Fitters keep asking us for a ducted box fan: a centrifugal fan in a closed cabinet that supplies or extracts clean air in shops, offices and restaurant dining rooms. I expect to sell 3,000 a year, and the factory cost should come out near €200 complete. It should move 2,500 m³/h against 200 Pa of duct resistance. A round 355 duct (EN 1506) arrives at the rear and a rectangular 300 x 250 duct (EN 1505) leaves at the front. Both are always connected when it runs.

It stands on a floor, a wall bracket or a ceiling trapeze, held by M10 bolts. The tightest job is a ceiling void: 570 mm of height and 650 x 650 mm in plan, with duct spigot and feet included. Two people lift it up there, so I'd like 30 kg or less. People in the rooms around it shouldn't feel it running. Panels have to close tight, because we don't want it pulling in air from the void.

Supply is 220 V, 50 Hz on a 6 A circuit. The building provides the isolator, or a voltage regulator for speed, so the fan needs no switch. Motor and connections must be IP54. For service, one fitter with ordinary hand tools has to be able to clean the wheel, or take the whole fan unit out through the side, while both ducts stay where they are.

The designer's answer:

## What the ducts and the void ask for

2,500 m³/h is 0.694 m³/s. Through an outlet of 300 x 245 mm that is 9.4 m/s, or 54 Pa of velocity pressure. The fan must therefore add about 254 Pa, which is 0.694 x 254 = 176 W in the air. At a wheel efficiency of roughly 45% the shaft needs about 390 W. A stock 550 W four-pole motor at 1,350 rpm covers it, with 550 / 141 = 3.9 N m of torque.

For the structure I take 490 Pa, an estimate for a nearly shut duct. On a 488 mm square panel that is 117 N, pulling inward.

## Choices that set the layout

| Choice | Alternative | Why it loses |
| --- | --- | --- |
| Forward-curved wheel, 243 mm | Backward-curved wheel | It gives about 0.45 ρu², so it needs 21.7 m/s and 307 mm. The 399 mm scroll grows to 504 and the fan to about 615 high; the limit is 570 |
| Air enters both ends of the wheel | One inlet | The same inlet area in one free throat needs a bore of about 240 mm, nearly the wheel's own 243 |
| Motor in one inlet, wheel on its shaft | Belt drive | Frees that inlet, but adds bearings, pulleys and a belt to a €200 fan, and needs adjusting |
| Bars, corners and loose panels | Folded shell | The side opening leaves only 33 mm strips, which in single sheet need stiffening and a screw land |
| Lip seal at the scroll's mouth | Canvas sleeve | Must be unfastened inside the box before the fan unit comes out |

## Wheel and scroll

At 243 mm the tip speed is π x 0.243 x 22.5 = 17.2 m/s and ρu² is 355 Pa. The duty needs 0.72 of that, which suits forward-curved blades. Each half of the wheel has 48 blades of 0.6 mm steel. A blade weighs 13 g and pulls outward with 0.013 x 141² x 0.11 = 28 N, shared by four clinched claws.

The spiral is three quarter-turn arcs. Its gap to the wheel grows from about 22 mm at the cut-off to 50 below, 72 behind and 105 at the top. The inlet bells end 4 mm from the wheel's rings and 3.3 mm from the claws. The cut-off's face stands 21 mm from the wheel, 19.5 at its pressed screw straps. It is a separate piece because the 243 mm wheel leaves through the 247 mm mouth, and only with the cut-off out.

## Living with a motor in the inlet

The 139 mm motor body covers (139/198)² = 49% of the right throat, and its lugs and arms about 7% more. Mean speed through both throats is still about 16 m/s. In return the motor's own bearings carry the wheel, and its front shield sits 22 mm from the wheel's middle.

Three channel arms of 2.3 mm steel hold the motor through rubber bushes. A steel sleeve through each pair sets the squeeze, so the bolt can be tight. The right scroll side carries this load and is 1.5 mm; the left is 0.9.

## Keeping the hum in and the air on its path

The fan unit weighs 17.6 kg and stands on four rubber mounts of 26 N/mm. It sinks 173 / 104 = 1.7 mm and bounces at about 12 Hz, against 22.5 Hz running speed. In pure bounce 1 / (1.84² - 1) = 0.42 of the unbalance force passes; with rocking I estimate 0.6. Softer mounts would pass less but let the mouth wander more.

The mount studs pass through the floor panel into two hat-section rails, so the thin floor doesn't carry the fan. The mounts sit off centre, toward the motor, to share the weight.

Air thrust pushes the unit back, by an estimated 6 mm at the top of the mouth. The V seal is fitted at 11 mm and opens to 22, so it follows. Air pressure holds it shut.

## A box that opens with the ducts on

One aluminium profile makes all twelve bars: 18 mm square with two lips. Each lip has a groove for a panel's folded edge and a 4.8 mm land for its screws. The panel edge leaves 3.4 mm for 5 mm foam, a squeeze of 32%. Screw seats are sunk onto the land, so tightening cannot crush the foam further.

The front duct goes onto four M6 studs that point outward, with flange nuts to be packed in the box; these aren't in the model yet. Screws driven in from outside could reach the seal, whose lip stands only about 9 mm behind the panel there. The studs are welded to two steel straps, because 0.9 mm aluminium is too thin to hold them alone. The straps are bonded behind the panel, which also closes the stud holes, and the duct's nuts pull them tight.

To remove the fan unit, the fitter takes off both side panels, because each foot's bolts are reached from its own side, then four bolts and the leads. He moves the unit 26 mm back and 18 up, and slides it out to the right. It clears the frame's lips by about 3 mm below and 4 above, but the left foot catches on the mount studs. Freed of the weight, these rise to 18 + 1.7 = 19.7 mm above the loaded mounts, and the foot passes at 18 + 1.5 = 19.5. The upper studs should be shortened, since a higher lift would eat into the 4 mm above.

## Pieces and how they are made

| Piece | Material | Process and what it asks |
| --- | --- | --- |
| Corners, 8 | PA6-GF30 | Injection moulded: cored legs, draft, crush ribs |
| Bars, 12 | Aluminium 6063-T6 | One extrusion, sawn and drilled |
| Panels, 6 | Aluminium 5754, 0.9 | Turret punched and folded: corner reliefs |
| Rails | Galvanised 1.5 | Turret punched and folded: corner reliefs |
| Duct straps, 2 | Galvanised 1.5 | Laser cut, two studs welded to each |
| Inlet spigot | Galvanised 0.9 | Rolled, welded, swaged into the panel |
| Scroll sides | Galvanised 0.9 and 1.5 | Bell flanged, shallow ribs pressed |
| Scroll wrap | Galvanised 0.9 | Laser cut, rolled, flanged: notches on the curves |
| Mouth angles, feet, bearers | Galvanised 0.9, 2.3, 1.5 | Laser cut and folded: no dedicated tool |
| Cut-off | Galvanised 0.9 | Laser blank, pressed |
| Blades, 96; arms, 3 | Galvanised 0.6 and 2.3 | Progressive dies; 288,000 blades a year pay for theirs |
| Rings, discs | Galvanised 1.2 | Blanked, with one slot pattern |
| Hub | Steel 11SMnPb30 | Turned, drilled, zinc plated |
| Linings | Foam, 10 mm | Die cut |

Bought: motor with thermal protector, 20 µF capacitor, cast terminal box, glands, mounts, bushes, V seal, foam tape and fasteners. A capacitor-run motor also suits a voltage regulator.

## Order of assembly

1. Clinch the blades into discs and rings, rivet both halves to the hub, balance the wheel.
2. Spot-weld the scroll and mouth angles, set the rivet nuts, bolt on the feet.
3. Pass the wheel in through the mouth. Fit the motor from the right, tighten the hub's set screw, then fit the cut-off.
4. Press the frame together and lay the tape. Fit floor, rails, mounts, bearers, terminal box and capacitor.
5. Bond the duct straps and the seal into the front panel. Fit the front and rear panels, slide in the fan unit, wire it, and close the sides and top.

## Check against the brief

| Target | Verdict |
| --- | --- |
| 2,500 m³/h at 200 Pa | To be tested; the half-covered right inlet is the main doubt |
| 355 and 300 x 250 ducts | Sizes met: 354 mm spigot; flat land round the outlet, with four studs 320 x 270 apart for the corner holes of a 20 mm duct flange. The buyer has to confirm that his ducts have this flange. The opening is 245 high, a small step into the duct |
| 650 x 650 x 570 mm | Met: 580 x 604 x 512 over the screw heads and duct studs |
| M10 fixing | Met: four 11 mm holes, 554 x 251 apart |
| 30 kg | Met by the model's 28.7 kg; the first fan has to be weighed. Steel panels would add 1.25 m² x 0.9 mm x (7.85 - 2.70) = 5.8 kg and make it 34.5. Being lighter, the aluminium ones may hold back 20 log (7.85 / 2.70) = 9 dB less sound; their price, sag and hum have to be checked |
| Not felt in nearby rooms | To be tested; about 0.6 of the unbalance force may pass. Under a regulator the wheel can drop to 12 x 60 = 720 rpm, where the mounts magnify it; the test must set a lowest speed |
| Tight panels | To be tested; the rims' open corners need a dab of sealant |
| 220 V, 6 A circuit | Met at the rating, 4.6 A; starting current on the building's breaker and current under a regulator to be tested |
| IP54 | Motor met by its rating; the box is IP65 as bought, to be tested once drilled; the capacitor is bought sealed with its cable, and its maker has to confirm the rating |
| Service with ducts on | Missed in the 650 mm void, which leaves only about 60 mm at each side; can the buyer give such ceilings about 450 mm free on the right and room to reach in on the left, each with a hatch below? Elsewhere, with that same room, removal isn't shown until the mount studs are shortened and the runners worked out, and a 17.6 kg unit comes out through narrow clearances; brushing the wheel's right half past the motor is to be tested. Loose runners must carry the unit out onto a platform, so that the fitter never holds it overhead; their fit under the feet, and how they take the weight during the 18 mm lift, have to be worked out |
| €200 | Not costed. Unpainted sheet, one bar profile, one corner, identical side panels and a stock motor serve it; the aluminium panels, duct studs and runners have to be counted in |

There is no outlet guard. The ducts are the guard, and the fan must not run without them: a forward-curved wheel also overloads its motor in free air.

The model that follows has no runners, duct nuts or shortened mount studs yet. They hold up its release, as do the buyer's answers about the ceiling and the duct flange.

design.py (build123d, millimetres) builds the pieces and their assembly, and ends with product, the parts list, where each made piece names the folder of its shop programs. Its other words: bodies: what moves as one, the first standing still; joins: how the copies of a body hold; joints: a tree, each at 0 in the pose drawn; order: each copy with the way it comes from, and how far; show: about six seconds of the product at work; yearly: how many are made in a year; spec: the ratings, loads, sizes and flows of such a product; harnesses: wires and cables with their ends, holds and runs, cut to length. Part 1 of 2:

FILE: design.py
"""Cabinet fan: a 9/9 double-inlet, forward-curved blower in a framed aluminium box."""
from itertools import product as pairs
from math import radians, sin

from build123d import *


# Sheet: galvanised, but for the aluminium panels
THIN, SHEET, STOUT, THICK, HEAVY = 0.61, 0.91, 1.21, 1.52, 2.28
BEND, THICK_BEND, HEAVY_BEND = 0.9, 1.6, 2.4  # inside radii
FOLD, THICK_FOLD, HEAVY_FOLD = BEND + SHEET, THICK_BEND + THICK, HEAVY_BEND + HEAVY

# Frame
WIDTH, HEIGHT = 525, 490  # the cabinet is as deep as it is wide
BAR, BAR_WALL, EDGE = 18, 1.5, 5
CORNER = 35  # along each edge
LIP, GROOVE, GROOVE_DEPTH, LAND = 33, 5, 10, 4.8  # the lip: a groove for the panel's edge, a land for its screws
LEG, LEG_PLAY, LEG_WALL, CORNER_WALL, DRAFT = 30, 0.1, 1.8, 2.2, 0.6  # the corner's legs
LEG_RIB, LEG_CRUSH = 0.7, 0.2  # ribs, drawn as moulded; the bar crushes them by so much a side

# Panels
GAP, RIM = 0.5, 6.6
SCREW_IN, SCREW_PITCH = 28, 352
SEAT, SEAT_DEPTH, SCREW_HOLE, PILOT = 9.2, 2, 5.3, 4.1
OUTLET_W, OUTLET_H, OUTLET_UP = 300, 245, 49.5  # clear opening, under the flange of an EN 1505 duct 300 x 250; its middle over the cabinet's
OUTLET_RIM, OUTLET_RELIEF = 8, 9
DUCT_PITCH, DUCT_STUD, DUCT_HOLE, DUCT_STRAP = (320, 270), 20, 8, 12  # M6 studs for the corner holes of a 20 mm duct flange: pitch, length, hole in the panel, width of their strap
TAPE = 5  # foam as sold; squeezed by 32 per cent
SEAL_ROOT, SEAL_BASE, SEAL_TIP, SEAL_LIP, SEAL_WALL = 35, 15, 6, 4, 1.5  # lip seal round the outlet, measured out from the opening
LINING = 10
SPIGOT, SPIGOT_H, SPIGOT_BEND = 354, 60, 4  # EN 1506 male end for 355 duct, with 50 of overlap
INLET, SPIGOT_FLANGE, BEAD, BEAD_BEND = 355, 8, 2.5, 2  # the hole; the lands of flange and stop bead on its edge
RAIL_W, RAIL_H, RAIL_L, RAIL_FOOT, RAIL_WIDE_FOOT = 40, 20, 580, 14, 30
ANCHOR_HOLE, ANCHOR_IN = 11, 13  # for M10 bolts into a plinth, bracket or trapeze
M5_HOLE, M6_HOLE, RIVET_HOLE, NUT_HOLE, M8_NUT_HOLE, CLINCH_HOLE = 5.5, 6.6, 4.1, 9, 11, 8.7

# Scroll. Its pieces lie about the wheel's axis: x to the rear, y up, z to the right.
AXIS_BACK, AXIS_UP = 212, 191  # from the cabinet's front and bottom
SCROLL_W = 300
LEFT_SHEET, RIGHT_SHEET = SHEET, THICK  # of the sides; the right one carries the motor
MOUTH_BACK = 12  # from the cabinet's front, clear of the outlet's rim
MOUTH = (MOUTH_BACK - AXIS_BACK, 227)  # upper edge
FLOOR = -20  # of the mouth
MOUTH_FLANGE, MOUTH_RIM = 16, 12  # the four angles round the mouth
SPIRAL = [(186, 208, -90), (1, 190, -90), (1, 145, -90), (7 - FOLD, BEND, 90), (58 - FOLD, 0, 0)]  # flat, inside radius, angle
SEAM, SEAM_PITCH, SEAM_SLIT, SEAM_NOTCH = 11, 35, 3, 8  # the wrap's flange, notched along its curves
THROAT, BELL_BEND, BELL_DEPTH, STEP_BEND, STEP_ANGLE = 198, 24, 27, 3, 30  # the bell, and the low step round it
RIB_W, RIB_H = 5, 1.8
RIB_PATHS = [[(-172, 77), (-172, 196)], [(-126, 102), (-126, 193), (25, 193)], [(95, 162), (130, 128)]]
SPARE_HOLES, SPARE_HOLE = [(-66, 175), (-60, 160), (2, 172), (-45, 206)], 5
CUT_OFF_START = (-161, FLOOR - 6)
CUT_OFF = [(6.5, 2, -60), (0, 22, 44), (46.5, 2, 90), (15, 0, 0)]
CUT_OFF_W, CUT_OFF_NOTCH, CUT_OFF_PLAY = SCROLL_W - 0.6, (4, SEAM + 1), 0.15
TENON, TENON_PITCH, TENONS = 20, 110, 3  # into the mouth's floor
LOOPS, LOOP_W, LOOP_GAP, LOOP_SPAN, LOOP_BORE, LOOP_AT = 6, 3.5, 1.5, 9, 3.2, 32.5

# Wheel: two halves, back to back. It is balanced to G6.3 with clips on the blades, which are left out
WHEEL_D, WHEEL_W, BLADES = 243, 238, 48
RING_BORE = THROAT
BLADE = [(4.5, 9, 90), (4.5, 0, 0)]
BLADE_ROOT, BLADE_LEAN, BLADE_PHASE = 100.7, -20, 3
CLAW_W, CLAW_L, CLAW_CURL = 3, 2.4, 0.2
CLAW_SLOT, CLAW_PLAY = (3.4, 1.25), 0.07  # the claw's back bears on the slot's wall
SHAFT, SHAFT_FLAT, SHOULDER = 12.7, 1, 17  # 1/2 in fan motor shaft with a flat; its shoulder centres the wheel between the bells
HUB_D, HUB_L, HUB_NOSE, HUB_FLANGE_D, HUB_FLANGE, HUB_CHAMFER = 29, 30, 4, 56, 2, 0.5
HUB_PCD, HUB_RIVETS, SET_SCREW, SET_SCREW_AT = 43, 4, 8, 19

# Motor, arms, feet and mounts
MOTOR_D, MOTOR_FRONT, MOTOR_REAR, CAP, CAP_AT = 139, 22, 150, 34, 42
LUG_W, LUG_R, LUG_BOLT, LUG_HOLES, LUG_EDGE = 30, 89, 80, (95, 130), 10
ARMS, ARM_START, ARM_REACH, ARM_EDGE, CHEEK_END, CHEEK_LOW, CHEEK_SWEEP, ARM_CHAMFER = 3, 71, 140, 13, 138, 5, 34, 3
BUSH_D, BUSH_HOLE, BUSH_LIP, BUSH_SQUEEZE, SLEEVE_D = 24, 15, 5, 0.5, 10  # the sleeve sets the bushes' squeeze
NUT_HEAD, WASHER = 1.5, 1.5  # a rivet nut's head; the sleeve's flange and the washer over the bushes
FOOT_BOLTS, FOOT_EAR, FOOT_WEB, FOOT_FLANGE, FOOT_OUT = [(100, -100), (35, -146)], 12, 30, 27, 15
BEARER_W, BEARER_H, BEARER_L = 36, 18, 364  # its edges are the blower's bump stop
MOUNT_D, MOUNT_H, MOUNT_SAG, MOUNT_XS = 20, 25, 1.7, (-75, 142)  # set toward the motor, so that all four sink alike

# Electrics, on the floor panel behind the right side panel
BOX_AT, BOX_L, BOX_W, BOX_H, BOX_WALL, LID_H = (145, 186), 160, 80, 45, 3, 10
BOX_PILLAR, BOX_THREAD, BOX_EARTHS = 5.5, 11.5, [(-26, 25), (26, 25)]
GLAND_UP, GLAND_SIDE, MOTOR_GLAND, GLAND_HOLE, GLAND_BORE, GLAND_RING, STRIP_UP, POLE = 22, 15.5, 55, 16.2, 7.1, 1, 14, 10
CAPACITOR_AT, CAPACITOR_H, FLOOR_EARTH = (-100, 165), 94, (218, 20)
SUPPLY_AT = (-130, -185)  # on the inlet panel
NUT_H, RING = 5, 0.9  # an M5 nut, and a ring terminal under it

# Worked out
UP = (Align.CENTER, Align.CENTER, Align.MIN)
DOWN = (Align.CENTER, Align.CENTER, Align.MAX)
LAND_DEPTH = SEAT_DEPTH + SHEET
PANEL_W, PANEL_H = WIDTH - 2 * (BAR + GAP), HEIGHT - 2 * (BAR + GAP)
WALL_SCREWS = [(s * SCREW_PITCH / 2, t * (HEIGHT / 2 - SCREW_IN)) for s in (-1, 1) for t in (-1, 1)] + [(s * (WIDTH / 2 - SCREW_IN), 0) for s in (-1, 1)]
TOP_SCREWS = [(s * x, t * y) for x, y in ((SCREW_PITCH / 2, WIDTH / 2 - SCREW_IN), (WIDTH / 2 - SCREW_IN, SCREW_PITCH / 2)) for s in (-1, 1) for t in (-1, 1)]
AXIS_Y, AXIS_Z = AXIS_BACK - WIDTH / 2, RAIL_H + AXIS_UP
MOUNT_PITCH = SCREW_PITCH + 2 * AXIS_Y  # the front rail lies on the floor panel's front screws
RAIL_YS = [AXIS_Y + s * MOUNT_PITCH / 2 for s in (-1, 1)]
RAIL_SCREWS = [(s * (WIDTH / 2 - SCREW_IN), y) for y in RAIL_YS for s in (-1, 1)]
FLOOR_SCREWS = [p for p in TOP_SCREWS if p not in RAIL_SCREWS]
MOUNTS = [(x, y) for y in RAIL_YS for x in MOUNT_XS]
LEFT_FACE, RIGHT_FACE = SCROLL_W / 2 + LEFT_SHEET, SCROLL_W / 2 + RIGHT_SHEET
FOOT_DROP = AXIS_UP - SHEET - (MOUNT_H - MOUNT_SAG) - THICK
FOOT_XS = (RIGHT_FACE + NUT_HEAD + FOOT_OUT, -LEFT_FACE - NUT_HEAD - FOOT_OUT)  # the bolts that hold the feet down
SLEEVE_L = WASHER + 2 * (BUSH_LIP - BUSH_SQUEEZE) + HEAVY
ARM_BACK = RIGHT_FACE + NUT_HEAD + SLEEVE_L - (BUSH_LIP - BUSH_SQUEEZE)
ARM_NUTS = [(place.position.X, place.position.Y) for place in PolarLocations(ARM_REACH, ARMS)]
FOOT_NUTS = [(s * x, y) for x, y in FOOT_BOLTS for s in (-1, 1)]
BLADE_L = (WHEEL_W - HUB_FLANGE) / 2 - 2 * STOUT
LID_SCREWS = GridLocations(BOX_L - 2 * BOX_PILLAR, BOX_W - 2 * BOX_PILLAR, 2, 2).local_locations
BOX_FIXINGS = [(place.position.X, place.position.Y) for place in LID_SCREWS[1:3]]


def face_line(legs, thickness, start=(0, 0), heading=0):
    """The underside of bent sheet. Each leg is a flat and a bend; a positive angle turns toward the metal."""
    at, way = Vector(start), Vector(1, 0).rotate(Axis.Z, heading)
    with BuildLine(mode=Mode.PRIVATE) as line:
        for flat, radius, angle in legs:
            if flat:
                at = Line(at, at + way * flat) @ 1
            if angle:
                bend = JernArc(at, way, radius + thickness * (angle > 0), angle)
                at, way = bend @ 1, bend % 1
    return line.wire()


def bent(legs, thickness, start=(0, 0), heading=0):
    """The section of bent sheet."""
    under = face_line(legs, thickness, start, heading)
    with BuildSketch(mode=Mode.PRIVATE) as section:
        with BuildLine():
            add(under)
            offset(amount=thickness, side=Side.LEFT)
        make_face()
    return section.sketch


# ---------------------------------------------------------------- frame

def tube_outline(size, radius):
    """A square at the origin with one rounded corner."""
    with BuildSketch(mode=Mode.PRIVATE) as square:
        Rectangle(size, size, align=Align.MIN)
        fillet(square.vertices().sort_by_distance((0, 0))[0], radius)
    return square.sketch


def bar_section():
    step = BAR + GROOVE
    with BuildSketch() as section:
        Polygon((BAR, GROOVE_DEPTH), (step, GROOVE_DEPTH), (step, LAND_DEPTH), (LIP, LAND_DEPTH), (LIP, LAND_DEPTH + LAND), (step + LAND / 2, LAND_DEPTH + LAND),
                (step + LAND / 2, GROOVE_DEPTH + BAR_WALL), (BAR, GROOVE_DEPTH + BAR_WALL), align=None)
        fillet(section.vertices().filter_by(lambda v: v.X > BAR), 0.4)
        mirror(about=Plane((0, 0, 0), z_dir=(1, -1, 0)))
        add(tube_outline(BAR, EDGE))
        with Locations((BAR_WALL, BAR_WALL)):
            add(tube_outline(BAR - 2 * BAR_WALL, EDGE - BAR_WALL), mode=Mode.SUBTRACT)
    return section.sketch


LONG_SCREWS, RAIL_PILOTS = (-SCREW_PITCH / 2, SCREW_PITCH / 2), (-RAIL_YS[1], RAIL_YS[1])


def pilots(both, floor=()):
    """Screw holes in both lands, and further ones in the floor's land."""
    return [Location((SCREW_IN, LAND_DEPTH, z), (-90, 0, 0)) for z in (*both, *floor)] + [Location((LAND_DEPTH, SCREW_IN, z), (0, 90, 0)) for z in both]


def frame_bar(length, holes):
    with BuildPart() as bar:
        extrude(bar_section(), amount=length / 2 - CORNER, both=True)
        with Locations(*holes):
            Cylinder(PILOT / 2, LAND + 2, align=UP, mode=Mode.SUBTRACT)
    return bar.part


def make_long_bar():
    return frame_bar(WIDTH, pilots(LONG_SCREWS))


def make_sill_bar():
    """It lies on the rails, left or right."""
    return frame_bar(WIDTH, pilots(LONG_SCREWS, RAIL_PILOTS))


def make_upright_bar():
    return frame_bar(HEIGHT, pilots([0]))


def crush_ribs(plane, places):
    """Ribs along a leg, each with a lead-in."""
    with BuildPart(mode=Mode.PRIVATE) as ribs:
        with BuildSketch(plane.offset(CORNER - 1)):
            with Locations(*places):
                RegularPolygon(LEG_RIB, 4)
        extrude(amount=LEG - 3)
        extrude(ribs.faces().group_by(Axis(plane.origin, plane.z_dir))[-1], amount=3, taper=8)
    return ribs.part


def make_corner():
    """The outer point is the origin; the mould parts under the flat web."""
    parting, diagonal = Plane.XY.offset(GROOVE_DEPTH), Plane((0, 0, 0), z_dir=(1, -1, 0))
    leg_low, near = BAR_WALL + LEG_PLAY, BAR_WALL - LEG_CRUSH + LEG_RIB
    leg, far, rim = BAR - 2 * leg_low, BAR - near, leg_low + LEG_WALL / 2
    core = leg - 2 * LEG_WALL
    with BuildPart() as arm:  # a level leg
        with BuildSketch(Plane.YZ.offset(CORNER - 1)):
            with Locations((leg_low, leg_low)):
                add(tube_outline(leg, EDGE - BAR_WALL))
        extrude(amount=LEG + 1)
        with BuildPart(mode=Mode.INTERSECT):
            with BuildSketch(parting):
                with Locations((BAR, leg_low)):
                    Rectangle(CORNER + LEG - BAR, leg, align=Align.MIN)
            extrude(amount=GROOVE_DEPTH, both=True, taper=DRAFT)
        add(crush_ribs(Plane.YZ, [(near, GROOVE_DEPTH), (far, GROOVE_DEPTH), (BAR / 2, near), (rim, far), (BAR - rim, far)]))
    with BuildPart() as corner:
        with BuildSketch(parting) as plan:
            Rectangle(CORNER, BAR, align=Align.MIN)
            Rectangle(BAR, CORNER, align=Align.MIN)
            fillet(plan.vertices().sort_by_distance((0, 0))[0], EDGE)
        face = parting * plan.sketch_local
        extrude(amount=-GROOVE_DEPTH, taper=DRAFT)
        fillet(corner.edges().group_by(Axis.Z)[0].filter_by(lambda e: min(e.center().X, e.center().Y) < EDGE), EDGE - 0.2)
        extrude(face, amount=BAR - GROOVE_DEPTH, taper=DRAFT)
        extrude(parting * tube_outline(BAR, EDGE), amount=CORNER - GROOVE_DEPTH, taper=DRAFT)
        with BuildSketch(Plane.XY.offset(CORNER)):
            with Locations((leg_low, leg_low)):
                add(tube_outline(leg, EDGE - BAR_WALL))
        extrude(amount=LEG, taper=DRAFT)
        add(crush_ribs(Plane.XY, [(near, BAR / 2), (far, BAR / 2), (BAR / 2, near), (BAR / 2, far)]))
        add([arm.part, mirror(arm.part, diagonal, mode=Mode.PRIVATE)])
        with BuildSketch(Plane.XY.offset(CORNER + LEG)):  # cores
            with Locations((BAR / 2, BAR / 2)):
                RectangleRounded(core, core, 1)
        extrude(amount=CORNER_WALL - CORNER - LEG, taper=DRAFT, mode=Mode.SUBTRACT)
        with BuildSketch(Plane.XY.offset(BAR)):
            with Locations((CORNER + LEG / 2 - LEG_WALL / 2, BAR / 2)):
                RectangleRounded(LEG - LEG_WALL - 0.2, core, 1)
            mirror(about=diagonal)
        extrude(amount=leg_low + CORNER_WALL - BAR, taper=DRAFT, mode=Mode.SUBTRACT)
        with BuildSketch(Plane.XY.offset(BAR)):
            for low, high in ((CORNER_WALL, GROOVE_DEPTH - 0.2), (GROOVE_DEPTH + CORNER_WALL + 0.2, BAR - LEG_WALL)):
                with Locations(((BAR + CORNER - LEG_WALL) / 2, (low + high) / 2)):
                    RectangleRounded(CORNER - BAR - LEG_WALL - 0.2, high - low, 1)
            mirror(about=diagonal)
        extrude(amount=CORNER_WALL + 0.5 - BAR, taper=DRAFT, mode=Mode.SUBTRACT)
        with BuildSketch(parting):  # webs
            with Locations((BAR - 1, BAR - 1)):
                Rectangle(CORNER - BAR + 1, CORNER - BAR + 1, align=Align.MIN)
        extrude(amount=CORNER_WALL, taper=DRAFT)
        with BuildSketch(parting):
            with Locations((BAR - 2, GROOVE_DEPTH - 0.1)):
                Rectangle(CORNER - BAR + 2, CORNER_WALL + 0.2, align=Align.MIN)
            mirror(about=diagonal)
        extrude(amount=CORNER - GROOVE_DEPTH, taper=DRAFT)
    return corner.part


# ---------------------------------------------------------------- panels

def rims(width, height, depth, inward=False, relief=0):
    """Four flanges folded up to an outline of this size: round a panel, or inward round its opening."""
    with BuildPart(mode=Mode.PRIVATE) as flanges:
        for turn, across, along in ((0, width, height), (90, height, width), (180, width, height), (270, height, width)):
            with BuildSketch(Plane.XZ.rotated((0, 0, turn + 180 * inward))):
                add(bent([(0, BEND, 90), (depth - FOLD, 0, 0)], SHEET, ((-1 if inward else 1) * across / 2 - FOLD, 0)))
            extrude(amount=along / 2 - (relief or FOLD), both=True)
    return flanges.part


def seated(sheet, thickness, seats, holes):
    """A sheet that lies on z = 0, with sunk screw seats and plain holes."""
    with BuildPart(mode=Mode.PRIVATE) as piece:
        add(sheet)
        with Locations(*[(x, y, thickness) for x, y in seats]):
            Cone(SEAT / 2 + SEAT_DEPTH, SEAT / 2, SEAT_DEPTH, align=UP)
        with Locations(*seats):
            Cone(SEAT / 2 + SEAT_DEPTH, SEAT / 2, SEAT_DEPTH, align=UP, mode=Mode.SUBTRACT)
        for d, places in [(SCREW_HOLE, seats), *holes]:
            with Locations(*places):
                Hole(d / 2)
    return piece.part


def panel(height, seats, holes=()):  # the rim's open corners get a dab of sealant, left out
    """The outer face lies on z = 0. Each screw's seat is sunk to bear on the bar's land."""
    with BuildPart(mode=Mode.PRIVATE) as tray:
        Box(PANEL_W - 2 * FOLD, height - 2 * FOLD, SHEET, align=UP)
        add(rims(PANEL_W, height, RIM))
    return seated(tray.part, SHEET, seats, holes)


INLET_HOLES = [(GLAND_HOLE, [SUPPLY_AT])]
DUCT_STUDS = [(s * DUCT_PITCH[0] / 2, OUTLET_UP + t * DUCT_PITCH[1] / 2) for s in (-1, 1) for t in (-1, 1)]
FLOOR_HOLES = [(M6_HOLE, MOUNTS), (M8_NUT_HOLE, [CAPACITOR_AT]),
               (M5_HOLE, [FLOOR_EARTH] + [(BOX_AT[0] + x, BOX_AT[1] + y) for x, y in BOX_EARTHS + BOX_FIXINGS])]


def make_side_panel():
    return panel(PANEL_H, WALL_SCREWS)


def make_top_panel():
    return panel(PANEL_W, TOP_SCREWS)


def make_floor_panel():
    return panel(PANEL_W, FLOOR_SCREWS + RAIL_SCREWS, FLOOR_HOLES)


def make_inlet_panel():
    return panel(PANEL_H, WALL_SCREWS, [(INLET, [(0, 0)]), *INLET_HOLES])


def make_outlet_panel():
    with BuildPart() as outlet:
        add(panel(PANEL_H, WALL_SCREWS, [(DUCT_HOLE, DUCT_STUDS)]))
        with Locations((0, OUTLET_UP)):
            Box(OUTLET_W + 2 * FOLD, OUTLET_H + 2 * FOLD, RIM, mode=Mode.SUBTRACT)
            add(rims(OUTLET_W, OUTLET_H, OUTLET_RIM, True, OUTLET_RELIEF))
            corner = OUTLET_RELIEF + FOLD + 0.5
            with GridLocations(OUTLET_W - 2 * OUTLET_RELIEF + corner, OUTLET_H - 2 * OUTLET_RELIEF + corner, 2, 2):
                Box(corner, corner, RIM, mode=Mode.SUBTRACT)
    return outlet.part


def make_duct_strap():
    """It carries two of the duct's studs, and lies behind the outlet panel between the rim and the seal."""
    with BuildPart() as strap:
        Box(DUCT_STRAP, DUCT_PITCH[1] + DUCT_STRAP, THICK, align=UP)
    return strap.part


SPIGOT_FORM = [(SPIGOT_FLANGE, SHEET / 2, -180), (BEAD, BEAD_BEND, 180), ((INLET - SPIGOT) / 2 + BEAD - BEAD_BEND, BEAD_BEND, -90),
               (SPIGOT_H - 3 * (BEAD_BEND + SHEET) - SPIGOT_BEND, SPIGOT_BEND, 90), (2, 0, 0)]


def make_inlet_spigot():
    """Swaged into the panel's hole: a flange inside and the duct's stop bead outside grip the edge all round."""
    with BuildPart() as spigot:
        with BuildSketch(Plane.XZ):
            add(bent(SPIGOT_FORM, SHEET, (INLET / 2 + SPIGOT_FLANGE, -SHEET), 180))
        revolve(axis=Axis.Z)
    return spigot.part


RAIL = [(RAIL_FOOT - THICK_BEND, THICK_BEND, 90), (RAIL_H - 2 * THICK_FOLD, THICK_BEND, -90), (RAIL_W - 2 * THICK_FOLD, THICK_BEND, -90),
        (RAIL_H - 2 * THICK_FOLD, THICK_BEND, 90), (RAIL_WIDE_FOOT - THICK_BEND, 0, 0)]
RAIL_SEATS, STUD_HOLES = [(x, 0) for x, y in RAIL_SCREWS[:2]], [(x, 0) for x in MOUNT_XS]
ANCHORS = [(s * (RAIL_L / 2 - ANCHOR_IN), RAIL_W / 2 + RAIL_WIDE_FOOT - ANCHOR_IN) for s in (-1, 1)]


def make_base_rail():
    """A hat channel whose seats nest in the floor panel's. Its wide side runs on beyond the cabinet and takes the anchor bolts."""
    with BuildPart() as rail:
        with BuildSketch(Plane.YZ):
            add(bent(RAIL, THICK, (-RAIL_W / 2 - RAIL_FOOT, THICK - RAIL_H)))
        extrude(amount=RAIL_L / 2, both=True)
        with GridLocations(RAIL_L, 0, 2, 1):
            Box(RAIL_L - WIDTH, RAIL_W, 2 * RAIL_H, align=(Align.CENTER, Align.MAX, Align.CENTER), mode=Mode.SUBTRACT)
    return seated(rail.part, THICK, RAIL_SEATS, [(M6_HOLE, STUD_HOLES), (ANCHOR_HOLE, ANCHORS)])


def lining(height):
    with BuildPart() as foam:
        with BuildSketch():
            RectangleRounded(WIDTH - 2 * CORNER - 4, height - 2 * CORNER - 4, 3)
        extrude(amount=LINING)
    return foam.part


def make_side_lining():
    return lining(HEIGHT)


def make_top_lining():
    return lining(WIDTH)


def tape(width, height, wide, thick):  # laid from a roll and butted, drawn closed and unsqueezed
    """Foam tape laid round a rectangle of this outer size."""
    with BuildPart() as foam:
        with BuildSketch():
            Rectangle(width, height)
            Rectangle(width - 2 * wide, height - 2 * wide, mode=Mode.SUBTRACT)
        extrude(amount=thick)
    return foam.part


def make_mouth_seal():
    """A V on the outlet panel, drawn as fitted. It opens to 22, so it follows the blower on its mounts, and the air's pressure holds it shut."""
    def outline(out):
        return Rectangle(OUTLET_W + 2 * out, OUTLET_H + 2 * out)

    with BuildPart() as seal:
        for inset, mode in ((0, Mode.ADD), (SEAL_LIP, Mode.SUBTRACT)):
            for z, out in ((SEAL_WALL, SEAL_ROOT), (MOUTH_BACK - SHEET + 0.3, SEAL_TIP + SEAL_LIP)):
                with BuildSketch(Plane.XY.offset(z)):
                    outline(out - inset)
            loft(ruled=True, mode=mode)
        add(tape(OUTLET_W + 2 * SEAL_ROOT, OUTLET_H + 2 * SEAL_ROOT, SEAL_BASE, SEAL_WALL))
    return seal.part


# ---------------------------------------------------------------- scroll

SPIRAL_LINE = face_line(SPIRAL, SHEET, MOUTH)
CUT_OFF_LINE = face_line(CUT_OFF, SHEET, CUT_OFF_START, 90)
LOOP_FLAT = CUT_OFF_LINE.edges().sort_by(SortBy.LENGTH)[-1]
LOOP_PLANE = Plane(LOOP_FLAT @ (LOOP_AT / LOOP_FLAT.length), x_dir=LOOP_FLAT % 0, z_dir=(0, 0, 1))
LOOP_PLANE.origin = LOOP_PLANE.from_local_coords((0, SHEET / 2))  # the cut-off screws' axis
WRAP_HALF = SCROLL_W / 2 - FOLD  # to the root of the flange
SEAM_FLANGE = [(0, BEND, -90), (SEAM - BEND, 0, 0)]
FLOOR_SEAM = SPIRAL[-1][0] - 2 * SEAM_SLIT  # the flange stops short of the bend at the tongue
SEAMS = [face_line(SPIRAL[:3], SHEET, MOUTH), face_line([(FLOOR_SEAM, 0, 0)], SHEET, (MOUTH[0] + FLOOR_SEAM, FLOOR), 180)]
NOTCHES = [SPIRAL[0][0] + k * SEAM_PITCH for k in range(int((SEAMS[0].length - SPIRAL[0][0]) / SEAM_PITCH))]  # from the mouth's upper edge
MOUTH_W, MOUTH_H = LEFT_FACE + RIGHT_FACE, MOUTH[1] - FLOOR + 2 * SHEET  # outside


def across(path, distance=0):
    """A plane square to a seam, with x into the scroll and y along the shaft."""
    at, way = path @ (distance / path.length), path % (distance / path.length)
    return Plane(at, x_dir=way.cross(Vector(0, 0, 1)), z_dir=-way)


def scroll_wrap(flange):
    """The sides lie on its flanges, and are spot-welded between the notches."""
    tip = face_line(flange, SHEET, (0, WRAP_HALF), 90) @ 1
    with BuildPart() as wrap:
        extrude(bent(SPIRAL, SHEET, MOUTH), amount=WRAP_HALF, dir=(0, 0, 1))
        for path in SEAMS:
            sweep(across(path) * bent(flange, SHEET, (0, WRAP_HALF), 90), path)
        with Locations(*[across(SEAMS[0], at).location * Pos(tip) for at in NOTCHES]):
            Box(2 * SEAM_NOTCH, 2 * SEAM_NOTCH, SEAM_SLIT, mode=Mode.SUBTRACT)
        mirror(about=Plane.XY)
        with Locations(*[(CUT_OFF_START[0] - SHEET / 2, FLOOR, TENON_PITCH * (k - TENONS // 2)) for k in range(TENONS)]):
            Box(SHEET + 0.3, 4 * SHEET, TENON + 1, mode=Mode.SUBTRACT)
    return wrap.part


def make_scroll_wrap():
    return scroll_wrap(SEAM_FLANGE)


def side_outline():
    with BuildSketch(mode=Mode.PRIVATE) as outline:
        with BuildLine():
            add(SPIRAL_LINE)
            Line(SPIRAL_LINE @ 1, SPIRAL_LINE @ 0)
        make_face()
    return outline.sketch


def bell_line(t, level):
    """From the flat to the throat, on the outer face (level 0) or the inner face (level t) of a side t thick."""
    start = THROAT / 2 + BELL_BEND + t + (2 * STEP_BEND + t) * sin(radians(STEP_ANGLE))
    return face_line([(0, STEP_BEND + t - level, -STEP_ANGLE), (0, STEP_BEND + level, STEP_ANGLE), (0, BELL_BEND + t - level, -90)], 0, (start, level), 180)


def side_relief(t, level):
    """All that lies outside that face."""
    bell = bell_line(t, level)
    with BuildPart(mode=Mode.PRIVATE) as relief:
        with Locations((0, 0, level)):
            Box(520, 520, 20, align=DOWN)
        with BuildSketch(Plane.XZ):
            with BuildLine():
                add(bell)
                Polyline(bell @ 1, ((bell @ 1).X, 2 * BELL_DEPTH), (0, 2 * BELL_DEPTH), (0, level), bell @ 0)
            make_face()
        revolve(axis=Axis.Z)
        for path in RIB_PATHS:
            with BuildSketch(Plane.XY.offset(level)):
                with BuildLine():
                    FilletPolyline(*path, radius=12) if len(path) > 2 else Line(*path)
                    offset(amount=RIB_W / 2 + RIB_H + 0.4 * level)
                make_face()
            extrude(amount=RIB_H, taper=45, dir=(0, 0, 1))
    return relief.part


def side_holes(right):
    return [(NUT_HOLE, FOOT_NUTS + ARM_NUTS * right), (SPARE_HOLE, SPARE_HOLES), (4.5, [(LOOP_PLANE.origin.X, LOOP_PLANE.origin.Y)])]


def scroll_side(t, right):
    """The outer face lies on z = 0; bell and ribs point to the wheel."""
    with BuildPart() as side:
        extrude(side_outline(), amount=t + BELL_DEPTH, dir=(0, 0, 1))
        add(side_relief(t, t), mode=Mode.INTERSECT)
        add(side_relief(t, 0), mode=Mode.SUBTRACT)
        for d, places in side_holes(right):
            with Locations(*places):
                Cylinder(d / 2, 4 * t, mode=Mode.SUBTRACT)
        if right:
            mirror(about=Plane.XY, mode=Mode.REPLACE)
    return side.part


def make_left_scroll_side():
    return scroll_side(LEFT_SHEET, False)


def make_right_scroll_side():
    return scroll_side(RIGHT_SHEET, True)


MOUTH_ANGLE = [(MOUTH_FLANGE - FOLD, BEND, 90), (MOUTH_RIM - FOLD, 0, 0)]
LONG_ANGLE = MOUTH_W + 2 * MOUTH_FLANGE


def mouth_angle(length):
    """The seal's land lies on z = 0; the leg on x = 0 is spot-welded to the outside of the scroll."""
    with BuildPart() as angle:
        with BuildSketch(Plane.XZ):
            add(bent(MOUTH_ANGLE, SHEET, (-MOUTH_FLANGE, 0)))
        extrude(amount=length / 2, both=True)
    return angle.part


def make_long_mouth_angle():
    return mouth_angle(LONG_ANGLE)


def make_short_mouth_angle():
    return mouth_angle(MOUTH_H)


LOOP_ZS = [(s * (CUT_OFF_W / 2 - LOOP_W / 2 - k * (LOOP_W + LOOP_GAP)), (-1) ** k) for k in range(LOOPS) for s in (-1, 1)]


def loop_section(way):
    """A strap, pressed to the front (1) or the back (-1) of the screw."""
    r = LOOP_BORE / 2
    pad = LOOP_SPAN / 2 - (2 * r + SHEET) * 3 ** 0.5 / 2
    return bent([(pad, r, 60 * way), (0, r, -120 * way), (0, r, 60 * way), (pad, 0, 0)], SHEET, (-LOOP_SPAN / 2, -SHEET / 2))


def cut_off_reliefs():
    """What is cut from the lower edge to leave the tenons and clear the seam."""
    with BuildSketch(mode=Mode.PRIVATE) as reliefs:
        with Locations((FLOOR + CUT_OFF_PLAY, 0)):
            Rectangle(20, SCROLL_W, align=(Align.MAX, Align.CENTER))
            with GridLocations(0, CUT_OFF_W, 1, 2):
                Rectangle(2 * CUT_OFF_NOTCH[1], 2 * CUT_OFF_NOTCH[0])
            with GridLocations(0, TENON_PITCH, 1, TENONS):
                Rectangle(20, TENON, align=(Align.MAX, Align.CENTER), mode=Mode.SUBTRACT)
    return reliefs.sketch


def make_cut_off():
    """Straps pressed to the front and back in turn make a nut for a screw at each end."""
    with BuildPart() as plate:
        extrude(bent(CUT_OFF, SHEET, CUT_OFF_START, 90), amount=CUT_OFF_W / 2, both=True)
        extrude(Plane.YZ * cut_off_reliefs(), amount=-AXIS_BACK, mode=Mode.SUBTRACT)
        with Locations(LOOP_PLANE.offset(CUT_OFF_W / 2), LOOP_PLANE.offset(-CUT_OFF_W / 2)):
            Box(LOOP_SPAN, 2 * SHEET, 2 * LOOPS * (LOOP_W + LOOP_GAP), mode=Mode.SUBTRACT)
        for z, way in LOOP_ZS:
            with BuildSketch(LOOP_PLANE.offset(z)):
                add(loop_section(way))
            extrude(amount=LOOP_W / 2, both=True)
    return plate.part


# ---------------------------------------------------------------- wheel

BLADE_LINE = face_line(BLADE, THIN, (BLADE_ROOT, 0), BLADE_LEAN)
BLADE_LANDS = [Plane(e @ 0.5, x_dir=e % 0, z_dir=(0, 0, 1)) for e in BLADE_LINE.edges().filter_by(GeomType.LINE)]
BLADE_CLAW = [(STOUT - CLAW_CURL + 0.05, CLAW_CURL, -90), (CLAW_L, 0, 0)]
CLAW_SLOTS = [turn * land.location * Pos(0, CLAW_SLOT[1] / 2 - CLAW_PLAY) for turn in PolarLocations(0, BLADES) for land in BLADE_LANDS]
RIVET_PLACES = PolarLocations(HUB_PCD / 2, HUB_RIVETS, 45).local_locations
DISC_BORE = HUB_D + 0.1


def blade(claw):
    """Hollow face forward; two claws at each end pass the disc or the ring and are clinched over it."""
    with BuildPart() as vane:
        extrude(bent(BLADE, THIN, (BLADE_ROOT, 0), BLADE_LEAN), amount=BLADE_L / 2, dir=(0, 0, 1))
        for land in BLADE_LANDS:
            with BuildSketch(Plane(land.origin, x_dir=(0, 0, 1), z_dir=-land.x_dir)):
                add(bent(claw, THIN, (BLADE_L / 2, 0)))
            extrude(amount=CLAW_W / 2, both=True)
        mirror(about=Plane.XY)
    return vane.part


def make_blade():
    return blade(BLADE_CLAW)


def blade_plate(bore, rivets=()):
    with BuildPart() as plate:
        with BuildSketch():
            Circle(WHEEL_D / 2)
            Circle(bore / 2, mode=Mode.SUBTRACT)
            with Locations(*CLAW_SLOTS):
                Rectangle(*CLAW_SLOT, mode=Mode.SUBTRACT)
            for place in rivets:
                with Locations(place):
                    Circle(RIVET_HOLE / 2, mode=Mode.SUBTRACT)
        extrude(amount=STOUT)
    return plate.part


def make_end_ring():
    return blade_plate(RING_BORE)


def make_centre_disc():
    return blade_plate(DISC_BORE, RIVET_PLACES)


def make_hub():
    """Its flange lies about z = 0 between the two discs, and leaves room there for the claws."""
    with BuildPart() as hub:
        Cylinder(HUB_D / 2, HUB_L, align=DOWN)
        Cylinder(HUB_D / 2, HUB_NOSE, align=UP)
        Cylinder(HUB_FLANGE_D / 2, HUB_FLANGE)
        chamfer(hub.edges().group_by(Axis.Z)[0], HUB_CHAMFER)
        Hole(SHAFT / 2)
        chamfer(hub.edges().group_by(Axis.Z)[-1], HUB_CHAMFER)
        with Locations(*RIVET_PLACES):
            Hole(RIVET_HOLE / 2)
        with Locations(Location((0, 0, -SET_SCREW_AT), (0, 90, 0))):
            Cylinder(SET_SCREW / 2, HUB_D, align=UP, mode=Mode.SUBTRACT)
    return hub.part


# ---------------------------------------------------------------- motor arms, feet and bearers

ARM_END, ARM_FLAT, ARM_HALF = ARM_REACH + ARM_EDGE, LUG_W / 2 - HEAVY_BEND, LUG_W / 2 + HEAVY
ARM_DEPTH, ARM_HOLES = ARM_BACK - LUG_HOLES[0] + LUG_EDGE, [(LUG_BOLT, ARM_BACK - z) for z in LUG_HOLES]


def make_motor_arm():
    """A channel with its back on z = 0 and x from the shaft outward; its deep cheeks straddle a lug of the motor."""
    with BuildPart() as arm:
        with BuildSketch(Plane.XZ.offset(-ARM_HALF)) as cheek:
            Polygon((ARM_START, HEAVY_FOLD), (CHEEK_END, HEAVY_FOLD), (CHEEK_END, HEAVY + CHEEK_LOW), (LUG_R, HEAVY + CHEEK_LOW), (LUG_R, ARM_DEPTH), (ARM_START, ARM_DEPTH), align=None)
            chamfer(cheek.vertices().group_by(Axis.Y)[-1], ARM_CHAMFER)
            fillet(cheek.vertices().sort_by_distance((LUG_R, HEAVY + CHEEK_LOW))[0], CHEEK_SWEEP)
            with Locations(*ARM_HOLES):
                Circle(M6_HOLE / 2, mode=Mode.SUBTRACT)
        extrude(amount=HEAVY)
        with BuildSketch(Plane.YZ.offset(ARM_START)):
            add(bent([(0, HEAVY_BEND, 90)], HEAVY, (ARM_FLAT, 0)))
        extrude(amount=CHEEK_END - ARM_START)
        mirror(about=Plane.XZ)
        with BuildSketch() as back:
            with Locations((ARM_START, 0)):
                Rectangle(ARM_END - ARM_START, 2 * ARM_FLAT, align=(Align.MIN, Align.CENTER))
            chamfer(back.vertices().group_by(Axis.X)[-1], ARM_CHAMFER)
            with Locations((ARM_REACH, 0)):
                Circle(BUSH_HOLE / 2, mode=Mode.SUBTRACT)
        extrude(amount=HEAVY)
    return arm.part


FOOT_L = MOUNT_PITCH + 2 * FOOT_OUT
FOOT_HOLES = [(M5_HOLE, [(0, -FOOT_OUT)]), (M6_HOLE, [(s * MOUNT_PITCH / 2, -FOOT_OUT) for s in (-1, 1)])]  # earth stud, bearers


def foot_web():
    """The upright part, seen from the scroll: two ears, and room for the inlet between them. Its bolts stand in two rows."""
    x, ear = FOOT_BOLTS[0][0], FOOT_DROP + FOOT_BOLTS[0][1] + FOOT_EAR
    with BuildSketch(mode=Mode.PRIVATE) as web:
        Polygon((0, HEAVY_FOLD), (FOOT_L / 2, HEAVY_FOLD), (FOOT_L / 2, 15), (x + FOOT_EAR, ear), (x - FOOT_EAR, ear), (x - FOOT_EAR, FOOT_WEB), (0, FOOT_WEB), align=None)
        fillet(web.vertices().filter_by(lambda v: v.X > 0 and v.Y > 20), 8)
        with Locations(*[(x, FOOT_DROP + y) for x, y in FOOT_BOLTS]):
            Circle(M6_HOLE / 2, mode=Mode.SUBTRACT)
        mirror(about=Plane.YZ)
    return web.sketch


def make_foot():
    """It stands on z = 0 with its back on y = 0."""
    with BuildPart() as foot:
        with BuildSketch(Plane.XZ):
            add(foot_web())
        extrude(amount=HEAVY)
        with BuildSketch(Plane.YZ):
            add(bent([(FOOT_FLANGE - HEAVY_FOLD, HEAVY_BEND, 90)], HEAVY, (-FOOT_FLANGE, 0)))
        extrude(amount=FOOT_L / 2, both=True)
        for d, places in FOOT_HOLES:
            with Locations(*places):
                Hole(d / 2)
    return foot.part


BEARER = [(BEARER_H - THICK_FOLD, THICK_BEND, 90), (BEARER_W - 2 * THICK_FOLD, THICK_BEND, 90), (BEARER_H - THICK_FOLD, 0, 0)]
BEARER_HOLES = [(M6_HOLE, STUD_HOLES), (CLINCH_HOLE, [(x, 0) for x in FOOT_XS])]


def make_cross_bearer():
    """A channel that lies over two mounts and ties the feet together; they bear on its back, z = 0."""
    with BuildPart() as bearer:
        with BuildSketch(Plane.YZ):
            add(bent(BEARER, THICK, (-BEARER_W / 2, BEARER_H), -90))
        extrude(amount=BEARER_L / 2, both=True)
        for d, places in BEARER_HOLES:
            with Locations(*places):
                Hole(d / 2)
    return bearer.part


# ---------------------------------------------------------------- bought, to their outer sizes

def hexagon(flats, height):
    with BuildPart(mode=Mode.PRIVATE) as head:
        with BuildSketch():
            RegularPolygon(flats / 2, 6, major_radius=False)
        extrude(amount=height)
    return head.part


def pan_screw(d, length, head, height, point=0):
    with BuildPart() as screw:
        Cylinder(head / 2, height, align=UP)
        fillet(screw.edges().group_by(Axis.Z)[-1], 0.42 * height)
        Cylinder(d / 2, length - point, align=DOWN)
        if point:
            with Locations((0, 0, point - length)):
                Cone(0.1 * d, d / 2, point, align=DOWN)
        with BuildSketch(Plane.XY.offset(height)):  # cross recess
            Rectangle(0.52 * head, 0.12 * head)
            Rectangle(0.12 * head, 0.52 * head)
        extrude(amount=-height / 2, mode=Mode.SUBTRACT)
    return screw.part


def bolt(d, length, flats, height, flange=0):
    with BuildPart() as screw:
        add(hexagon(flats, height))
        Cylinder(d / 2, length, align=DOWN)
        if flange:
            Cylinder(flange / 2, 1.1, align=UP)
    return screw.part


def nut(d, flats, height, flange=0):
    with BuildPart() as piece:
        add(hexagon(flats, height))
        if flange:
            Cylinder(flange / 2, 1.1, align=UP)
        Hole(d / 2)
    return piece.part


def turned(*points):
    """A round piece from its half section, as (radius, z)."""
    with BuildPart() as piece:
        with BuildSketch(Plane.XZ):
            Polygon(*points, align=None)
        revolve(axis=Axis.Z)
    return piece.part


def make_hub_rivet():
    grip = HUB_FLANGE + 2 * STOUT
    return turned((0, 2.4), (2.2, 1.8), (3.5, 0), (2, 0), (2, -grip), (3.5, -grip), (2.2, -grip - 1.8), (0, -grip - 2.4))


def washer(bore, outside, thick):
    return turned((bore / 2, 0), (outside / 2, 0), (outside / 2, thick), (bore / 2, thick))


def rivet_nut(d, head, grip):
    r, mouth = d / 2 + 1.5, d / 2 + 0.6
    return turned((mouth, NUT_HEAD), (head / 2, NUT_HEAD), (head / 2, 0), (r, 0), (r, -grip), (r + 1.5, -grip), (r + 1.5, -grip - 1.5), (r, -grip - 2),
                  (r, -d - 5), (d / 2, -d - 5), (d / 2, -4.5), (mouth, -4.5))


def make_clinch_nut():
    return turned((3, -0.9), (CLINCH_HOLE / 2, -0.9), (CLINCH_HOLE / 2, 0), (5.5, 0), (5.5, 4), (3, 4))


def make_arm_bush():
    bore, neck = SLEEVE_D / 2 - 0.1, HEAVY / 2
    return turned((bore, -BUSH_LIP), (BUSH_D / 2, -BUSH_LIP), (BUSH_D / 2, 0), (BUSH_HOLE / 2, 0), (BUSH_HOLE / 2, neck), (bore, neck))


def make_bush_sleeve():
    """Its flange covers the rivet nut's head and carries the inner bush."""
    return turned((3.2, 0), (BUSH_D / 2, 0), (BUSH_D / 2, WASHER), (SLEEVE_D / 2, WASHER), (SLEEVE_D / 2, SLEEVE_L), (3.2, SLEEVE_L))


def make_set_screw():
    with BuildPart() as screw:
        Cylinder(SET_SCREW / 2, 10, align=DOWN)
        chamfer(screw.edges().group_by(Axis.Z)[0], 0.6)
        with Locations((0, 0, -3.9)):
            add(hexagon(4, 3.9), mode=Mode.SUBTRACT)
    return screw.part


LUG_PLACES = [turn * Location((LUG_BOLT, 0, z), (-90, 0, 0)) for turn in PolarLocations(0, ARMS) for z in LUG_HOLES]


def make_motor():  # its own two ball bearings carry the wheel
    with BuildPart() as motor:
        with Locations((0, 0, MOTOR_FRONT)):
            Cylinder(MOTOR_D / 2, MOTOR_REAR - MOTOR_FRONT, align=UP)
        fillet(motor.edges().filter_by(GeomType.CIRCLE), 7)
        with Locations((0, 0, MOTOR_FRONT - 6)):  # bearing seats
            Cylinder(21, MOTOR_REAR - MOTOR_FRONT + 12, align=UP)
        with Locations((0, 0, MOTOR_FRONT + 30)):  # rim of the front shield
            Cylinder(MOTOR_D / 2 + 2, 4)
        with Locations((CAP_AT, 0, MOTOR_REAR)):  # connection cap
            Box(CAP, CAP, 22, align=UP)
        with PolarLocations(LUG_R, ARMS), Locations((0, 0, sum(LUG_HOLES) / 2)):
            Box(LUG_W, LUG_W, LUG_HOLES[1] - LUG_HOLES[0] + 2 * LUG_EDGE, align=(Align.MAX, Align.CENTER, Align.CENTER))
        with Locations(*LUG_PLACES):
            Cylinder(M6_HOLE / 2, LUG_W, mode=Mode.SUBTRACT)
        Cylinder(SHOULDER / 2 + 0.04, MOTOR_REAR - 6, align=UP, mode=Mode.SUBTRACT)
    return motor.part


def make_motor_shaft():
    tip, end = -HUB_L - 6, MOTOR_REAR - 6.5
    r = SHAFT / 2 - 0.01
    with BuildPart() as shaft:
        add(turned((0, tip), (r - 1, tip), (r, tip + 2), (r, HUB_NOSE), (SHOULDER / 2, HUB_NOSE), (SHOULDER / 2, end), (0, end)))
        with Locations((SHAFT / 2 - SHAFT_FLAT, 0, 0)):
            Box(SHAFT, SHAFT, -tip, align=(Align.MIN, Align.CENTER, Align.MAX), mode=Mode.SUBTRACT)
    return shaft.part


BOX_GLANDS = [Plane((MOTOR_GLAND, -BOX_W / 2, GLAND_UP), x_dir=(0, 0, 1), z_dir=(0, -1, 0)).location,  # motor, capacitor, supply
              *[Plane((-BOX_L / 2, s * GLAND_SIDE, GLAND_UP), x_dir=(0, 0, 1), z_dir=(-1, 0, 0)).location for s in (-1, 1)]]
STRIP_SCREWS = [(0, -POLE), (0, POLE)]


def box_rim():
    with BuildSketch(mode=Mode.PRIVATE) as rim:
        RectangleRounded(BOX_L, BOX_W, BOX_PILLAR)
        RectangleRounded(BOX_L - 2 * BOX_WALL, BOX_W - 2 * BOX_WALL, 3, mode=Mode.SUBTRACT)
        with Locations(*LID_SCREWS):
            Circle(5)
    return rim.sketch


def make_terminal_box():
    with BuildPart() as box:
        extrude(box_rim(), amount=BOX_H)
        Box(BOX_L - BOX_WALL * 2 + 1, BOX_W - BOX_WALL * 2 + 1, BOX_WALL, align=UP)
        Box(12, 4 * POLE, STRIP_UP, align=UP)  # terminal seat
        with Locations((0, 0, BOX_H)), Locations(*LID_SCREWS):
            Hole(2, 12)
        with Locations((0, 0, STRIP_UP)), Locations(*STRIP_SCREWS):
            Hole(1.5, 9)
        with Locations(*BOX_EARTHS):
            Hole(2.5)
        with Locations(*BOX_FIXINGS):  # blind, in two corner pillars
            Cylinder(2.5, BOX_THREAD, align=UP, mode=Mode.SUBTRACT)
        with Locations(*BOX_GLANDS):
            Cylinder(GLAND_HOLE / 2, 3 * BOX_WALL, mode=Mode.SUBTRACT)
    return box.part


def make_box_gasket():
    with BuildPart() as gasket:
        extrude(box_rim(), amount=1.25)
        with Locations(*LID_SCREWS):
            Hole(2.25)
    return gasket.part


def make_box_lid():
    with BuildPart() as lid:
        extrude(box_rim(), amount=LID_H)
        with Locations((0, 0, LID_H)):
            Box(BOX_L - BOX_WALL * 2 + 1, BOX_W - BOX_WALL * 2 + 1, BOX_WALL, align=DOWN)
        with Locations(*LID_SCREWS):
            Hole(2.25)
    return lid.part


WIRE_UP, STRIP_W = 3.9, 19


def make_strip_housing():
    with BuildPart() as housing:
        Box(5.6, 4 * POLE - 3, 2.5, align=UP)
        with GridLocations(0, POLE, 1, 4):
            Box(STRIP_W, POLE - 1, 7.4, align=UP)
            with GridLocations(9.6, 0, 2, 1):
                Cylinder(3.45, 15.5, align=UP)
                with Locations((0, 0, WIRE_UP)):
                    Cylinder(2.45, 15.5, align=UP, mode=Mode.SUBTRACT)
            with Locations(Location((0, 0, WIRE_UP), (0, 90, 0))):
                Cylinder(2.72, STRIP_W, mode=Mode.SUBTRACT)
        with Locations(*STRIP_SCREWS):
            Hole(1.6)
    return housing.part


def make_strip_terminal():
    with BuildPart() as terminal:
        Cylinder(2.7, STRIP_W - 4, rotation=(0, 90, 0))
        with GridLocations(9.6, 0, 2, 1):  # clamp screws
            Cylinder(1.5, 9, align=UP)
            with Locations((0, 0, 8)):
                Cylinder(2.4, 2.1, align=UP)
        Cylinder(1.75, STRIP_W, rotation=(0, 90, 0), mode=Mode.SUBTRACT)
    return terminal.part


def make_cable_gland():
    """M16 x 1.5 with a long thread, tightened on its cable. The hexagon stands on z = 0."""
    with BuildPart() as body:
        add(turned((0, -10), (8, -10), (8, 7), (9.2, 7), (9.2, 18), (6, 22), (0, 22)))
        add(hexagon(19, 4.5))
        with Locations((0, 0, 6.5)):
            add(hexagon(19, 8))
        Hole(GLAND_BORE / 2)
        with Locations((0, 0, 5.5)):
            Cylinder(5.4, 16, align=DOWN, mode=Mode.SUBTRACT)
    return body.part


def make_capacitor():
    with BuildPart() as case:
        Cylinder(20, CAPACITOR_H, align=UP)
        fillet(case.edges().filter_by(GeomType.CIRCLE), 1)
        Cylinder(4, 12, align=DOWN)
    return case.part


# ---------------------------------------------------------------- places

MIDDLE = RAIL_H + HEIGHT / 2
FLIP = Rot(X=180)
# A panel's place: z points into the cabinet.
FRONT, REAR, LEFT, RIGHT = (Plane((-x * WIDTH / 2, -y * WIDTH / 2, MIDDLE), x_dir=(-y, x, 0), z_dir=(x, y, 0)).location for x, y in ((0, 1), (0, -1), (1, 0), (-1, 0)))
BOTTOM, TOP = Pos(Z=RAIL_H), Pos(Z=RAIL_H + HEIGHT) * FLIP
WALLS = [FRONT, REAR, LEFT, RIGHT]
SIGNS = list(pairs((-1, 1), repeat=3))
EDGES = [(*s[:k], 0, *s[k:]) for k in range(3) for s in pairs((-1, 1), repeat=2)]  # four along x, four along y, four upright
SILLS = [(s, 0, -1) for s in (-1, 1)]
BARS = {"Long bar": [signs for signs in EDGES[:8] if signs not in SILLS], "Sill bar": SILLS, "Upright bar": EDGES[8:]}
BLOWER = Plane((0, AXIS_Y, AXIS_Z), x_dir=(0, 1, 0), z_dir=(1, 0, 0)).location
AT_MOUTH = FRONT * Pos((LEFT_FACE - RIGHT_FACE) / 2, OUTLET_UP, MOUTH_BACK)
WHEEL = BLOWER * Rot(Z=BLADE_PHASE)
HALVES = [WHEEL * Pos(Z=s * (WHEEL_W + HUB_FLANGE) / 4) for s in (-1, 1)]  # the blades' middles
ARM_PLACES = [BLOWER * turn * Pos(Z=ARM_BACK) * FLIP for turn in PolarLocations(0, ARMS)]
ARM_ENDS = [BLOWER * Pos(*p, RIGHT_FACE) for p in ARM_NUTS]
RIGHT_NUTS = [BLOWER * Pos(*p, RIGHT_FACE) for p in FOOT_NUTS]
LEFT_NUTS = [BLOWER * Pos(*p, -LEFT_FACE) * FLIP for p in FOOT_NUTS]
ON_FLOOR = Pos(Z=RAIL_H + SHEET)
ON_MOUNTS = ON_FLOOR * Pos(Z=MOUNT_H - MOUNT_SAG)
ON_BEARERS = ON_MOUNTS * Pos(Z=THICK)
FOOT_SEATS = [(x, y) for y in RAIL_YS for x in FOOT_XS]
BOX = ON_FLOOR * Pos(*BOX_AT)
STRIP = BOX * Pos(Z=STRIP_UP)
CAPACITOR = ON_FLOOR * Pos(*CAPACITOR_AT, NUT_HEAD)
GLANDS = [BOX * place for place in BOX_GLANDS] + [REAR * Pos(*SUPPLY_AT) * FLIP]
# Earth studs as (place under the head, grip): the supply's and the motor's in the box, one on the floor, one on a foot
STUDS = [*[(BOX * Pos(*p, -SHEET), SHEET + BOX_WALL) for p in BOX_EARTHS], (BOTTOM * Pos(*FLOOR_EARTH), SHEET), (ON_BEARERS * Pos(FOOT_XS[0], AXIS_Y), HEAVY)]


def outside(signs):
    """The cabinet's corner, or the middle of its edge, that lies this way."""
    return Vector(signs[0] * WIDTH / 2, signs[1] * WIDTH / 2, MIDDLE + signs[2] * HEIGHT / 2)


def corner_place(x, y, z):
    return Plane(outside((x, y, z)), x_dir=(-x, 0, 0) if x * y * z < 0 else (0, -y, 0), z_dir=(0, 0, -z)).location

def bar_place(signs):
    a, b = (Vector(*[-s * (i == k) for i in range(3)]) for k, s in enumerate(signs) if s)
    return Plane(outside(signs), x_dir=a, z_dir=a.cross(b)).location


if __name__ == "__main__":
    corner, long_bar, sill_bar, upright_bar, vane = make_corner(), make_long_bar(), make_sill_bar(), make_upright_bar(), make_blade()
    side_panel, side_lining, rail, foot, arm, bearer = make_side_panel(), make_side_lining(), make_base_rail(), make_foot(), make_motor_arm(), make_cross_bearer()
    ring, disc, hub_rivet, clinch_nut = make_end_ring(), make_centre_disc(), make_hub_rivet(), make_clinch_nut()
    long_angle, short_angle, right_nut, left_nut = make_long_mouth_angle(), make_short_mouth_angle(), rivet_nut(6, 15, RIGHT_SHEET), rivet_nut(6, 15, LEFT_SHEET)
    wall_tape, floor_tape = (tape(WIDTH - 2 * BAR - 0.2, size - 2 * BAR - 0.2, GROOVE - 0.2, TAPE) for size in (HEIGHT, WIDTH))
    panel_screw, cut_off_screw = pan_screw(4.8, 13, 9.1, 3.98, 3.84), pan_screw(4.2, 32, 8, 3.49, 3.36)
    lid_screw, strip_screw = pan_screw(4, 20, 8, 3.1), pan_screw(3, 14, 5.6, 2.4)
    bearer_bolt, foot_bolt, arm_bolt, motor_bolt = (bolt(6, length, 10, 6.6, 14.2) for length in (12, 16, 35, 45))
    box_bolt, stud = bolt(5, 10, 8, 5.4, 11.8), bolt(5, 16, 8, 3.5)
    flange_nut, stud_nut, earth_nut, locknut = nut(6, 10, 6, 14.2), nut(5, 8, NUT_H, 11.8), nut(5, 8, NUT_H), nut(16, 22, 5)
    bush, sleeve, bush_washer = make_arm_bush(), make_bush_sleeve(), washer(6.4, 25, WASHER)
    mount_plate = turned((0, -18), (3, -18), (3, 0), (MOUNT_D / 2, 0), (MOUNT_D / 2, 2), (0, 2))
    mount_rubber = turned((0, 2), (MOUNT_D / 2, 2), (MOUNT_D / 2, MOUNT_H - MOUNT_SAG - 2), (0, MOUNT_H - MOUNT_SAG - 2))  # under the blower's weight
    terminal, cable_gland, gland_ring = make_strip_terminal(), make_cable_gland(), washer(16, 19, 1.25 * GLAND_RING)
    sunk = Pos(Z=SEAT_DEPTH) * FLIP
    duct_strap, duct_stud = make_duct_strap(), turned((0, 0), (3.75, 0), (3.75, 0.8), (3, 0.8), (3, DUCT_STUD), (0, DUCT_STUD))
    assembly = Compound(children=[
        *[corner_place(*signs) * corner for signs in SIGNS],  # Corner
        *[bar_place(signs) * long_bar for signs in BARS["Long bar"]],  # Long bar
        *[bar_place(signs) * sill_bar for signs in BARS["Sill bar"]],  # Sill bar
        *[bar_place(signs) * upright_bar for signs in BARS["Upright bar"]],  # Upright bar
        *[face * Pos(Z=GROOVE_DEPTH - TAPE) * wall_tape for face in WALLS],  # Wall tape
        *[face * Pos(Z=GROOVE_DEPTH - TAPE) * floor_tape for face in (BOTTOM, TOP)],  # Floor and top tape
        FRONT * make_outlet_panel(),  # Outlet panel-1
        *[FRONT * Pos(s * DUCT_PITCH[0] / 2, OUTLET_UP, SHEET) * duct_strap for s in (-1, 1)],  # Duct strap
        *[FRONT * Pos(*p, SHEET) * FLIP * duct_stud for p in DUCT_STUDS],  # Duct stud
        FRONT * Pos(0, OUTLET_UP, SHEET) * make_mouth_seal(),  # Mouth seal-1
        REAR * make_inlet_panel(),  # Inlet panel-1
        REAR * FLIP * make_inlet_spigot(),  # Inlet spigot-1
        *[face * side_panel for face in (LEFT, RIGHT)],  # Side panel
        *[face * Pos(Z=SHEET) * side_lining for face in (LEFT, RIGHT)],  # Side lining
        TOP * make_top_panel(),  # Top panel-1
        TOP * Pos(Z=SHEET) * make_top_lining(),  # Top lining-1
        BOTTOM * make_floor_panel(),  # Floor panel-1
